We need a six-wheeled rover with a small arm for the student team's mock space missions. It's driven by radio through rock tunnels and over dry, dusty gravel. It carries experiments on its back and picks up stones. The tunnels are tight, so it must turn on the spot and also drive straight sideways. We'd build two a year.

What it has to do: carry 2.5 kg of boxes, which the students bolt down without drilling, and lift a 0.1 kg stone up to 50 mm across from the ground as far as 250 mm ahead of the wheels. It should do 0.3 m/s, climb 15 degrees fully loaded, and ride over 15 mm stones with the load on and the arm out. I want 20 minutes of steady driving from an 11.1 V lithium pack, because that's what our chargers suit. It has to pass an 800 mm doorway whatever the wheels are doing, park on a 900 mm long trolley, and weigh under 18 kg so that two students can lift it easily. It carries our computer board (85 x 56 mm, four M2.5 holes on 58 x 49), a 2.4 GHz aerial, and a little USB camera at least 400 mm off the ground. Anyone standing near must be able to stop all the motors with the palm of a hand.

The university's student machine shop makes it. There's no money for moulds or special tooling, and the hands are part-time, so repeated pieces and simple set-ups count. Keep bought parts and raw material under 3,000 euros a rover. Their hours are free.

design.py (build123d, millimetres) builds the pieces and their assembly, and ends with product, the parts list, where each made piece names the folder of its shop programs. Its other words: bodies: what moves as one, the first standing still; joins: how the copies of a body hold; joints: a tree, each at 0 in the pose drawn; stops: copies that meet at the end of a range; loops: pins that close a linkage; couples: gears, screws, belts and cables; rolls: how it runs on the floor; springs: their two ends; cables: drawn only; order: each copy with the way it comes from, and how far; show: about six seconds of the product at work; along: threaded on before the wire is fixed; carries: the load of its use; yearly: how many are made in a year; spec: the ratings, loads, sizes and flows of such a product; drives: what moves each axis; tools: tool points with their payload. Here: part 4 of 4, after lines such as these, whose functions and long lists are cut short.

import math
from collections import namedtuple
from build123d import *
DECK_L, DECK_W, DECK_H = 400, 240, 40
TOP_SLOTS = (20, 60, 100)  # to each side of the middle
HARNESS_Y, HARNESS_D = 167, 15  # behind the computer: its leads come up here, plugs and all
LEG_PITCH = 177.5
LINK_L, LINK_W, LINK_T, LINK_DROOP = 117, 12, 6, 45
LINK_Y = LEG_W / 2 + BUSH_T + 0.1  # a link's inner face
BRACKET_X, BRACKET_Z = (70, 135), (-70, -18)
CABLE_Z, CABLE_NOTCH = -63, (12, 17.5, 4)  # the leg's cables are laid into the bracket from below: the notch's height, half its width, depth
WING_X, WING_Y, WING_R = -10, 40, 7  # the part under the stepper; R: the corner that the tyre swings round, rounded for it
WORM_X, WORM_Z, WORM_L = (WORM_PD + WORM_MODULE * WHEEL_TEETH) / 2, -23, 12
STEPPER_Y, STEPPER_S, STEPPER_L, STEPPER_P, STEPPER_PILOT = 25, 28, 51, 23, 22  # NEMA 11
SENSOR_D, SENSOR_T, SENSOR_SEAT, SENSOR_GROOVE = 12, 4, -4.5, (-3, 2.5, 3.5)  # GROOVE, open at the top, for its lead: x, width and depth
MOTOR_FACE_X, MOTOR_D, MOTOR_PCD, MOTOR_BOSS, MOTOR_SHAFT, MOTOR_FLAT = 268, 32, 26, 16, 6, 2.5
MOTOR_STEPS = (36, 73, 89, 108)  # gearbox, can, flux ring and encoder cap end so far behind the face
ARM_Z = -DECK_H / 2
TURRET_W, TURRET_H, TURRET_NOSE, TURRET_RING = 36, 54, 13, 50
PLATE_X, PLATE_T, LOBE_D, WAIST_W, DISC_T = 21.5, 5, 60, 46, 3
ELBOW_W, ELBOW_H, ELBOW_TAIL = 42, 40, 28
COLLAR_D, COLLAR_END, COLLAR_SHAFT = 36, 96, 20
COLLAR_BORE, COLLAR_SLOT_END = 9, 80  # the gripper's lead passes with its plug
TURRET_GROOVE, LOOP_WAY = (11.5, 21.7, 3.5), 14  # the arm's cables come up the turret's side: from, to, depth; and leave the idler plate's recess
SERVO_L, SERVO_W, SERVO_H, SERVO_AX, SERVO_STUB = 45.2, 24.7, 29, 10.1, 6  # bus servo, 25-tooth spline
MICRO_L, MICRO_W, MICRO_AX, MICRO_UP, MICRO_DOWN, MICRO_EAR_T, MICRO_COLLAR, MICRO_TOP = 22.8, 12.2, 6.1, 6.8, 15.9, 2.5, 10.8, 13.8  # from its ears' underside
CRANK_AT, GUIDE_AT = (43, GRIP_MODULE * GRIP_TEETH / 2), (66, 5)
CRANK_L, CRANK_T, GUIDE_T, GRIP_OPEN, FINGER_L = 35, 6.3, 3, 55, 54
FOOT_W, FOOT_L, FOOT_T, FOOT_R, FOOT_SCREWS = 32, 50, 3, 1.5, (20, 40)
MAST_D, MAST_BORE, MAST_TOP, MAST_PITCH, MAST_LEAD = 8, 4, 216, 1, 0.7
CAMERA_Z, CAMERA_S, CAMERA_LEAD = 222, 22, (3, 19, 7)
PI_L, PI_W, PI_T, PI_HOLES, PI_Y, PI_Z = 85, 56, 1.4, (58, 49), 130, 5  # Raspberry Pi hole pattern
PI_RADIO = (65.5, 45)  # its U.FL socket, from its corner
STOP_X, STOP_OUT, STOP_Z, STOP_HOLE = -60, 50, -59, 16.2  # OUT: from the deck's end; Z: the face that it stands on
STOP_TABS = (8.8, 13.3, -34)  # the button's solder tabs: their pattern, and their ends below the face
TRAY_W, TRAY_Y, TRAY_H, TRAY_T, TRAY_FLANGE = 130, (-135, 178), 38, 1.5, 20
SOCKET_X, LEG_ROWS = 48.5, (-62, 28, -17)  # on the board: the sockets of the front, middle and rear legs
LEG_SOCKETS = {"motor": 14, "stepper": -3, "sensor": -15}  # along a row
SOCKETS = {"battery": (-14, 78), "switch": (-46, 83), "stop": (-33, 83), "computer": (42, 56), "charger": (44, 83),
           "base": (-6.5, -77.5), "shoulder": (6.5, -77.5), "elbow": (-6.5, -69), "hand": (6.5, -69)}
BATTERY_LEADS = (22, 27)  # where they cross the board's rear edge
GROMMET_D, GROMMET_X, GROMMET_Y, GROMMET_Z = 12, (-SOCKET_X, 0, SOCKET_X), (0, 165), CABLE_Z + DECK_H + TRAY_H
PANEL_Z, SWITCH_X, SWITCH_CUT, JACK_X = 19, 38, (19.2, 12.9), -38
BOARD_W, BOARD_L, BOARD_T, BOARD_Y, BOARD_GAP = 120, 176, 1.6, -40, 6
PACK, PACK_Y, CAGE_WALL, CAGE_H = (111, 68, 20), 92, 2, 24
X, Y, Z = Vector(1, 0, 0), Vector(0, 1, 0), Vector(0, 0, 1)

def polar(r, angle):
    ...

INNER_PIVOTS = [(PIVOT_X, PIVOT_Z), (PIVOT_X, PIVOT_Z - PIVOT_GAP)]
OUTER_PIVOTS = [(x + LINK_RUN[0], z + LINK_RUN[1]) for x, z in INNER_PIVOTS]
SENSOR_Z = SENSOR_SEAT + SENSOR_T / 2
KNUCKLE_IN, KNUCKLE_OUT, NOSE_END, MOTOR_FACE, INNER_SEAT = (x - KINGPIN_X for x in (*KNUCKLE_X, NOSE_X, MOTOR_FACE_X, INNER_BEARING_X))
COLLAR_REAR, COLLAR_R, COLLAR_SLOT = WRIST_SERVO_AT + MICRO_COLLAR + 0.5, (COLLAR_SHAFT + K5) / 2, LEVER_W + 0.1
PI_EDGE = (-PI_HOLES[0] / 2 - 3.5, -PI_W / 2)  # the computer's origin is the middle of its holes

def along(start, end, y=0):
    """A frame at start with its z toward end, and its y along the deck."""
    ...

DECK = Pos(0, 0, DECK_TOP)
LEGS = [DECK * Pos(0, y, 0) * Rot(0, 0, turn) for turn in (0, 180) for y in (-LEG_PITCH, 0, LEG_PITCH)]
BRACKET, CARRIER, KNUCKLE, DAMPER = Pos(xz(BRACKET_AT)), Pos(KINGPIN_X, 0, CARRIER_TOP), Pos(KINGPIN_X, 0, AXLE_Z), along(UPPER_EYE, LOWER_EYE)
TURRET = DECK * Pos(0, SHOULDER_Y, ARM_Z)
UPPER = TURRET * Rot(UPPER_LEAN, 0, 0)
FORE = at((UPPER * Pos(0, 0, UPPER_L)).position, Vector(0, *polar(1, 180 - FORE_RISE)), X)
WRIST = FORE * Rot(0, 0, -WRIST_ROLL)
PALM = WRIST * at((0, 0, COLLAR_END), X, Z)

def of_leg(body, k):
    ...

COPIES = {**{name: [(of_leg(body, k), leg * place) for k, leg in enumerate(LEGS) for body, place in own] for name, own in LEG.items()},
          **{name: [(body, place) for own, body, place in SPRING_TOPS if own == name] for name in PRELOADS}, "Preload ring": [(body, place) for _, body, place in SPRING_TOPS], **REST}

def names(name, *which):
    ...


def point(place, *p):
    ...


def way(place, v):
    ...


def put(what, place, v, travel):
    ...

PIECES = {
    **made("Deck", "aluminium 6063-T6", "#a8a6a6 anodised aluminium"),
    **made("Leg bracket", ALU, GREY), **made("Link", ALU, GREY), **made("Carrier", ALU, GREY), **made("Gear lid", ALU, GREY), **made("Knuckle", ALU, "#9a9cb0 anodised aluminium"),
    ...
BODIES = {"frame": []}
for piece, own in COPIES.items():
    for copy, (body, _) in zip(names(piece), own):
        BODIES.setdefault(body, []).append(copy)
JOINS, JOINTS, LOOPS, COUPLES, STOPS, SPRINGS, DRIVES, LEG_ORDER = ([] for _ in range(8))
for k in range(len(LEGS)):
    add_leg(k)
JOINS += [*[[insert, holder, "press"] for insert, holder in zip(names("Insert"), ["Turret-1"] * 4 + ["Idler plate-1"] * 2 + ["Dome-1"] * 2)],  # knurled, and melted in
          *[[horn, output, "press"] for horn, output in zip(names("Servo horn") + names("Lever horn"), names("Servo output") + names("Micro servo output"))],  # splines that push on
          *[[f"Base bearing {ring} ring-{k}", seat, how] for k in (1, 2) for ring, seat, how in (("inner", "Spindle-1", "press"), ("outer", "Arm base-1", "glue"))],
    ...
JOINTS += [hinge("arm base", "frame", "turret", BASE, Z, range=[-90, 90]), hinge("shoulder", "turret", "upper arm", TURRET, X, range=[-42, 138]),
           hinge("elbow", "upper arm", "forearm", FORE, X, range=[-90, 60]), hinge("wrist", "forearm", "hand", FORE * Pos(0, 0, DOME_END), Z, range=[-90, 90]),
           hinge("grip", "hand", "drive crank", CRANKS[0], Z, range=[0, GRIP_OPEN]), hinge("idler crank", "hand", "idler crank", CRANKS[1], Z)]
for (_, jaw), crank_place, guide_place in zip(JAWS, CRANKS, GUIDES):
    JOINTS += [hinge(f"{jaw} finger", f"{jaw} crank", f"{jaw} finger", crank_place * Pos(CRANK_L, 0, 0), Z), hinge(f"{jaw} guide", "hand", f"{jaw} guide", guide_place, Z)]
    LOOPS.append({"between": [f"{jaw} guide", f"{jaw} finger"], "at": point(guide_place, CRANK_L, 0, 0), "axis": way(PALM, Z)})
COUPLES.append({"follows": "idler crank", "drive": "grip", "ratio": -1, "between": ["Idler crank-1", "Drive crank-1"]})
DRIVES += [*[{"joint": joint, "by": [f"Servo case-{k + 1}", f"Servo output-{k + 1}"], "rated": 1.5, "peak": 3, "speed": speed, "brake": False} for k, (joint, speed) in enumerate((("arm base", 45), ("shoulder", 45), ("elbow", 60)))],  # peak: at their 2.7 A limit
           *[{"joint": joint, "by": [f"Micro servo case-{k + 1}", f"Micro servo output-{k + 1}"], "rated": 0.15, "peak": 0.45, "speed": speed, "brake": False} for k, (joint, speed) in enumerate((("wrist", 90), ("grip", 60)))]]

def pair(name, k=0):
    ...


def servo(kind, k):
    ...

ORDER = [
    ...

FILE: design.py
    {"group": "forearm", "steps": [
        {"put": ["Forearm-1"]}, put(servo("Servo", 2), FORE, X, 52), put(names("Servo screw", 6, 7, 8, 9), FORE, -X, 16), put(names("Servo horn", 2), FORE, -X, 12), put(names("Horn centre screw", 1), FORE, -X, 14),
        put(servo("Micro servo", 0), FORE, Z, 30), put(names("Ear screw", 0, 1), FORE, Z, 20), put(["Lever horn-1"], FORE, Z, 8), put(["Wrist horn screw-1"], FORE, Z, 10),
        put(["@dome"], FORE, Z, 12), put(names("Dome screw"), FORE, -Z, 75), put(["Palm-1"], PALM, Z, 35), put(names("Palm screw"), PALM, Z, 35),
        put(servo("Micro servo", 1), PALM, Z, 40), put(names("Ear screw", 2, 3), PALM, Z, 30), put(["Lever horn-2"], PALM, -Z, 30), put(["Drive crank-1"], PALM, -Z, 30), put(["Spline screw-1"], PALM, -Z, 30),
        put(["Idler crank-1"], PALM, -Z, 30), put(names("Finger"), PALM, Z, 30), *[put([pad], place, Z, 5) for pad, (_, place) in zip(names("Finger pad"), COPIES["Finger pad"])],
        put(names("Pivot sleeve"), PALM, Z, 30), put(names("Finger link", 0, 2) + names("Pivot washer"), PALM, Z, 30),
        put(names("Finger link", 1, 3), PALM, -Z, 30), put(names("Pivot screw"), PALM, Z, 45), put(names("Pivot nut"), PALM, -Z, 25)]},
    put(["Drive plate-1"], DECK, -X, 20), put(names("Plate screw", 0, 1, 2, 3), DECK, -X, 16), put(["@forearm"], DECK, X, 20), put(names("Elbow screw"), DECK, -X, 14),
    {"group": "idler plate", "steps": [{"put": ["Idler plate-1"]}, put(names("Insert", 4, 5), DECK, -X, 8), put(pair("Idler bearing", 0), DECK, -X, 45), put(pair("Idler bearing", 1), DECK, -X, 45)]},
    put(["@idler plate"], DECK, X, 60), put(names("Plate screw", 4, 5), DECK, -X, 16),
    put(["Mast foot-1"], DECK, Z, 12), put(names("Foot screw"), DECK, Z, 14), put(["Mast-1"], DECK, Z, 16), put(["Camera-1"], DECK, Z, 12),
    put(names("Computer standoff"), DECK, Z, 10), put(["Computer-1", "Computer ports-1", "Computer header-1"], DECK, Z, 10), put(names("Computer screw"), DECK, Z, 22),
    put(["Antenna socket-1"], DECK, Y, 20), put(["Antenna-1"], DECK, Y, 12),
    put(["Computer cover-1"], DECK, Z, 30), put(names("Cover screw"), DECK, Z, 14)]


def run(body, place, d, *turns):
    """Stations of a cable that runs straight between these corners and rounds each at a little over three diameters."""
    turns = [Vector(p) for p in turns]
    ways = [(b - a).normalized() for a, b in zip(turns, turns[1:])]
    stations = [(turns[0], ways[0])]
    for corner, before, after in zip(turns[1:], ways, ways[1:]):
        lead = 3.1 * d * math.tan(math.radians(before.get_angle(after)) / 2)
        stations += [(corner - before * lead, before), (corner + after * lead, after)]
    return [[body, point(place, p), way(place, v)] for p, v in stations + [(turns[-1], ways[-1])]]


def cable(d, *runs, finish="black rubber"):
    """Between its runs it hangs free and follows the joint."""
    return {"d": d, "finish": finish, "through": [station for body, place, *turns in runs for station in run(body, place, d, *turns)]}


PLUG_Z = -DECK_H - BOARD_GAP - BOARD_T - 5  # in the mouth of the board's sockets
CROSS_Z = -71.5  # cables cross the tray at this height, below the board's parts and the battery
LOWER_LINK = along(INNER_PIVOTS[1], OUTER_PIVOTS[1])  # x below the link, z along it


def leg_cables(k):
    leg, row, side = LEGS[k], k % 3, 1 if k < 3 else -1

    def to_bracket(socket, dy, dz, out):
        """From the board through a grommet and the bracket's notch, and out at the bracket's open bottom."""
        y, z = side * (BOARD_Y + LEG_ROWS[row] + LEG_SOCKETS[socket] - (row - 1) * LEG_PITCH), CABLE_Z + dz
        notch, lane = side * (dy + (GROMMET_Y[1] - LEG_PITCH) * (row == 2)), SOCKET_X + 2 * dy * (socket != "motor")
        tray = [[(SOCKET_X, y, z), (SOCKET_X - dy, notch, z)],
                [(SOCKET_X, y, z)] + [(SOCKET_X + 6.5, notch, z)] * (socket != "motor"),
                [(SOCKET_X, y, CROSS_Z + dz), (lane, y + side * 16, CROSS_Z + dz), (lane, -side * 36, CROSS_Z + dz), (lane, notch, z)]][row]
        return "frame", leg, (SOCKET_X, y, PLUG_Z), *tray, (104, notch, z), (114 + dz, (notch + side * dy + 19 * out) / 2, BRACKET_Z[0] - 4 + dz)

    def on_link(below, y, *more):
        return of_leg("lower links", k), leg * LOWER_LINK, (below + 10, y, 22), (below, y, 36), *more

    outside, motor_end, carrier = LINK_Y + LINK_T + 1.6, MOTOR_FACE - MOTOR_STEPS[-1], (of_leg("carrier", k), leg * CARRIER)
    y, beside, lead_x, lead_z = outside if side > 0 else LINK_Y - 1.5, side * (MOTOR_D / 2 + 2.7), SENSOR_GROOVE[0], SENSOR_Z
    return [cable(3, to_bracket("motor", 1, -1.6, -side), on_link(5, -side * 20, *[(5, side * across, along) for across, along in ((-20, 88), (-1, 88), (-1, 50), (18, 50), (18, 78))]),
                  (of_leg("knuckle", k), leg * KNUCKLE, (-38, beside, 15), (-44, beside, 5), (motor_end - 9, beside, 5), (motor_end - 9, 0, 10), (motor_end + 2, 0, 10))),
            cable(2.8, to_bracket("stepper", -1.7, 1.1, 1), on_link(0.5, y, (0.5, y, 48), (-19, y, 64), (-17, outside + 3, 77)),
                  (*carrier, (-10, WING_Y + 3, -10), (WORM_X, WING_Y + 3, -10), (WORM_X, STEPPER_Y + 20, STEPPER_L - 6))),
            cable(1.5, to_bracket("sensor", 1.2, 1.6, 1), on_link(-2, y, (-2, y, 47), (-21.5, y, 63), (-19.5, outside + 2, 74)),
                  (*carrier, (-18.5, WING_Y - 1, -5.5), (-12, WING_Y + 4.5, lead_z), (lead_x, WING_Y + 4.5, lead_z), (lead_x, math.sqrt(SENSOR_D**2 / 4 - lead_x**2), lead_z)))]


def from_board(socket, pin=0, z=CROSS_Z):
    """The board hangs face down, so its x runs against the deck's."""
    x, y = SOCKETS[socket]
    return (-x - pin, BOARD_Y + y, PLUG_Z), (-x - pin, BOARD_Y + y, z)


def arm_feed(socket, dx, dz, *more):
    """From the board through the tray's middle grommet, beside the others."""
    start, below = from_board(socket, z=CABLE_Z + dz)
    return "frame", DECK, start, below, (dx, TRAY_Y[0] + 4, CABLE_Z + dz), *[(x + dx, y, z + dz) for x, y, z in more]


def to_turret(socket, dx, dz, y, top, *more):
    """Under the bracket, in a bight that lets the base turn, and up the turret's groove."""
    return (arm_feed(socket, dx, dz, (0, -DECK_L / 2 - 8, CABLE_Z), (4, -DECK_L / 2 - 28, CABLE_Z - 22)),
            ("turret", TURRET, (GROOVE_X - 3 + dx, y + 9, -62 + dz), (GROOVE_X, y, -50), (GROOVE_X, y, top), *more))


def to_forearm(socket, dx, dz, k, *more):
    """Round the shoulder in the idler plate's recess, in a service loop on the plate, and into the forearm's notch."""
    y, x, apart = TURRET_GROOVE[0] + 2 + 3.1 * k, LOOP_X - 3 * k, 3.1 * k - 1.55
    loop = [(x, y, z) for y, z in ((12.5, 56), (12.5, 86), (-5, 86), (-5, 52), (-22.5, 52), (-22.5, 76))]
    return cable(SERVO_CABLE, *to_turret(socket, dx, dz, y, -20, (LOOP_X, y, -9), (LOOP_X, y, -4)), ("upper arm", UPPER, (LOOP_X, y + 0.5, 4), (LOOP_X, y, 10), (LOOP_X, apart, 21 + apart), (LOOP_X, apart, 38), *loop),
                 ("forearm", FORE, (18.5, -ELBOW_H / 2 - 2, 15 - 3 * k), *more))


def servo_lead(*runs):
    """Ground, supply and bus, side by side."""
    return [cable(0.9, *[(body, place * Pos(0.55 * k, 0.55 * k, -0.55 * k), *turns) for body, place, *turns in runs], finish=f"{colour} rubber") for k, colour in ((-1, "black"), (0, "red"), (1, "white"))]


def panel_leads(socket, *terminals):
    leads = []
    for pin, (x, deep), colour in zip((-1.25, 1.25), terminals, ("red", "black")):
        y, z = TRAY_Y[1] + deep, PANEL_Z - DECK_H - TRAY_H
        leads.append(cable(1.6, ("frame", DECK, *from_board(socket, pin), (x, y - 16, CROSS_Z), (x, y - 5, z), (x, y, z)), finish=f"{colour} rubber"))
    return leads


def stop_lead(contact, side, colour):
    """Out of the tray's rear grommet, along the bracket's underside and up to a tab; the second contact's pair runs below the first's."""
    x, y, z = STOP_X + STOP_TABS[0] / 2, DECK_L / 2 + STOP_OUT - side * STOP_TABS[1] / 2, STOP_Z + STOP_TABS[2]
    low, tab = 2 * contact, x - contact * STOP_TABS[0]
    return cable(1.6, ("frame", DECK, *from_board("stop", (1.25 + 2.5 * contact) * side, CROSS_Z + 2.5 - low), (-side, TRAY_Y[1] - 30, CROSS_Z + 2.5 - low),
                       (-side, TRAY_Y[1] - 12, CABLE_Z - low), (-side, TRAY_Y[1] + 12, CABLE_Z - low),
                       (x + 22 + low, y - 24, STOP_Z - 10 - low), (x + 11 + low, y, z - 9 - low), (tab, y, z - 9 - low), (tab, y, z)), finish=f"{colour} rubber")


def battery_lead(side, out, colour):
    """The XT60 socket lies on the board, its mouth to the side."""
    (x, y), z = SOCKETS["battery"], -DECK_H - BOARD_GAP - BOARD_T - 4.2
    y = BOARD_Y + y + 3.6 * side
    return cable(3.8, ("frame", DECK, (-x - 9, y, z), (-out, y, z), (-out, PACK_Y - PACK[1] / 2, z)), finish=f"{colour} rubber")


def on_computer(x, y, z):
    return PI_EDGE[0] + x, PI_Y + PI_EDGE[1] + y, PI_Z + PI_T + z


# Rails, all from the battery (11.1 V, 5.2 Ah, 40 A) by 4 mm2 leads and an XT60 plug; 29 A with every drive at its peak:
#   logic   11.1 V, 2 A    through its own 3 A fuse, ahead of the main one, and the main switch; feeds the 5 V rail, and the coils of two relays, each through its own contact in the stop button
#   motors  11.1 V, 27 A   through the 30 A fuse and two 30 A relays in series: wheels 12 A, steppers 6 A, arm 8.1 A, 6 V converter 1.2 A
#   5 V     3 A            converter on the logic rail: computer, camera and the 3.3 V rails
#   3.3 V   3 x 0.1 A      a regulator for each axle: its controller, encoders and angle sensors
#   6 V     3 A            converter on the motor rail: wrist and gripper servos
#   charge  12.6 V, 2 A    from the socket in the rear wall, through a 3 A fuse and a diode
# The stop button drops both relays and leaves the computer on. The back contact of the one next to the motors then shorts the motor rail, which brakes wheels and servos through
# their bridges' diodes. Each relay holds itself, so both stay off after the button is released, until the middle controller is told to restart them.
# It does so only when it reads that both have dropped.
# Each leg:
#   gearmotor, 0.9 A, 2 A peak, and its encoder      DRV8871 bridge, limited to 2 A, and two controller inputs    2 x 0.25 + 4 x 0.05 mm2, 3 mm
#   steering stepper, 1.5 A                          DRV8825 module                                               4 x 0.14 mm2, 2.8 mm
#   angle sensor                                     analogue input of the axle's controller                      3 cores, 1.5 mm
# Arm: each servo holds its own driver and encoder, and hangs on the computer's serial bus. All cables are laid in from outside, with their plugs on:
#   base, shoulder, elbow, 2.7 A peak each           motor rail, each with its own 3 A fuse, socket and cable     3 x 0.34 mm2, 2.8 mm
#   wrist and gripper, 1 A peak each                 6 V, 2 A fuse; on from wrist to gripper by three leads       3 x 0.34 mm2, 2.8 mm; 0.9 mm
# Computer: an 8-core ribbon with 5 V, I2C to the controllers and the serial bus, on pins 1 to 10 of its header; the camera's lead comes down behind the mast and
# along a slot of the deck to a USB port; the antenna's coaxial lead comes out of the deck's middle port to the U.FL socket.
# Cables are tied to the lower links, the motors, the idler plate and the mast. Ties and plugs are not drawn, and the bights that pay out as a joint turns are drawn fixed
BUS_SOCKET, SERVO_CABLE = (19.5, 5.5), 2.8  # on a servo's back: from its axis, and to each side
LOOP_X, GROOVE_X = PLATE_X - 1.6, (TURRET_W - TURRET_GROOVE[2]) / 2  # the arm's cables lie against the idler plate, and in the turret's groove
SERVO_BACK = SERVO_H - DECK_L / 2
BEHIND_MAST, IN_SLOT, USB = polar(MAST_D / 2 + 1.3, 125), (TOP_SLOTS[0], -7), on_computer(PI_L - 4, 29, 4.3)

CABLES = [
    *[one for k in range(len(LEGS)) for one in leg_cables(k)],
    cable(SERVO_CABLE, (*arm_feed("base", 1.5, 1.5, (0, TRAY_Y[0] - 11, CABLE_Z)), (BUS_SOCKET[1], SERVO_BACK + 5, ARM_Z - BUS_SOCKET[0]), (BUS_SOCKET[1], SERVO_BACK - 2, ARM_Z - BUS_SOCKET[0]))),
    cable(SERVO_CABLE, *to_turret("shoulder", -1.5, 1.5, BUS_SOCKET[0] + 0.3, -11, (13.5, BUS_SOCKET[0], -BUS_SOCKET[1]))),
    to_forearm("elbow", 1.5, -1.5, 0, (18.5, -11, 16.5), (10, -BUS_SOCKET[1], BUS_SOCKET[0])),
    to_forearm("hand", -1.5, -1.5, 1, (18.5, -3, 12), (15.8, 6, 26), (15.8, 6, 45), (10, 15.5, 56), (-3, 16, 56), (-6, MICRO_W / 2, 52)),
    *servo_lead(("forearm", FORE, (-6, -MICRO_W / 2, 50), (-6, -14, 50), (17, -14, 50), (17, -9, 60)),
                ("hand", WRIST, (15, 0, COLLAR_REAR - 1), (14, 0, COLLAR_SLOT_END - 2.5), (2, 0, COLLAR_SLOT_END - 2.5), (1.5, 0, COLLAR_END + 1), (19, CRANK_AT[1], COLLAR_END + 16),
                 (19, CRANK_AT[1], COLLAR_END + CRANK_AT[0] + MICRO_AX - MICRO_L))),
    battery_lead(-1, BATTERY_LEADS[1], "red"), battery_lead(1, BATTERY_LEADS[0], "black"),
    *panel_leads("switch", (SWITCH_X + 3.5, -17.1), (SWITCH_X - 3.5, -17.1)),
    *panel_leads("charger", (JACK_X + 2, -13), (JACK_X - 2, -13)),
    *[stop_lead(contact, side, colour) for contact in (0, 1) for side, colour in ((-1, "red"), (1, "black"))],
    cable(1.3, ("frame", DECK, *from_board("computer", z=CROSS_Z + 4), (-3, HARNESS_Y - 25, CROSS_Z + 4), (-3, HARNESS_Y, -48), (-3, HARNESS_Y, 4), on_computer(13.5, 62, 13.5), on_computer(13.5, 52.5, 13.5), on_computer(13.5, 52.5, 8.4)),
          finish="grey rubber"),
    cable(2.5, ("frame", DECK, Vector(CAMERA_LEAD) + Z * CAMERA_Z, (CAMERA_LEAD[0], CAMERA_LEAD[1] + 8, CAMERA_Z + CAMERA_LEAD[2]), (CAMERA_LEAD[0], CAMERA_LEAD[1] + 8, CAMERA_Z - 10), (*BEHIND_MAST, CAMERA_Z - 30),
                (*BEHIND_MAST, FOOT_T + 1.4), (5, FOOT_L / 2 + 3, FOOT_T + 1.4), (IN_SLOT[0], 42, 2), (IN_SLOT[0], 56, IN_SLOT[1]), (IN_SLOT[0], PI_Y - 36, IN_SLOT[1]), (IN_SLOT[0], PI_Y - 20, 2.2),
                (USB[0] + 12, PI_Y - 16, 2.2), (USB[0] + 19, *USB[1:]), USB)),
    cable(1.2, ("frame", DECK, (0, DECK_L / 2 - 8, ARM_Z), (0, HARNESS_Y + 2, ARM_Z), (3, HARNESS_Y, 2), on_computer(PI_RADIO[0], PI_W + 8, -4), on_computer(PI_RADIO[0], PI_W + 2, 2.5), on_computer(*PI_RADIO, 1.3)))]

SPRUNG = [of_leg("stroke", k) for k in range(len(LEGS))]
BUMPS = [{"move": {"roll": 100 * (row + 1), **{joint: -2.5 * (k % 3 == row) for k, joint in enumerate(SPRUNG)}}, "seconds": 0.5, "steady": True} for row in range(3)]
SIDEWAYS = [{of_leg("steering", row): 90, of_leg("steering", 5 - row): 90} for row in range(3)]  # in diagonal pairs, the left tyres to the rear and the right ones to the front: they clear the next motor's cable, and the load stays centred
product = {
    "name": "Six-wheeled rover with arm", "yearly": 2,
    "pieces": PIECES, "bodies": BODIES, "joins": JOINS, "joints": JOINTS, "stops": STOPS, "loops": LOOPS, "couples": COUPLES, "springs": SPRINGS, "drives": DRIVES, "cables": CABLES,
    "rolls": {"along": [0, -1, 0], "wheels": [[of_leg("wheel", k), f"Tyre-{k + 1}"] for k in range(len(LEGS))]},
    "tools": [{"on": "Palm-1", "at": point(PALM, CRANK_AT[0] + polar(CRANK_L, GRIP_OPEN)[0] + FINGER_L - 6, 0, 0), "payload_kg": 0.1}],
    "carries": [{"on": ["Deck-1"], "newtons": 25}],
    "order": ORDER,
    "show": [*BUMPS, {"move": {**dict.fromkeys(SPRUNG, 0), "shoulder": 68, "elbow": 20, "wrist": -60}, "seconds": 1.5}, {"move": {"grip": 45}, "seconds": 0.5},
             {"move": {"shoulder": 20, "elbow": 0, "wrist": 0, "arm base": 45}, "seconds": 1.2}, *[{"move": {"arm base": 30 - 15 * row, "shoulder": 14 - 7 * row, **turn}, "seconds": 0.3} for row, turn in enumerate(SIDEWAYS)],
             *[{"move": {"grip": 0, **dict.fromkeys(turn, 0)}, "seconds": 0.3} for turn in reversed(SIDEWAYS)]],
    "spec": {"grams": 14000, "volts": 11.1},
}
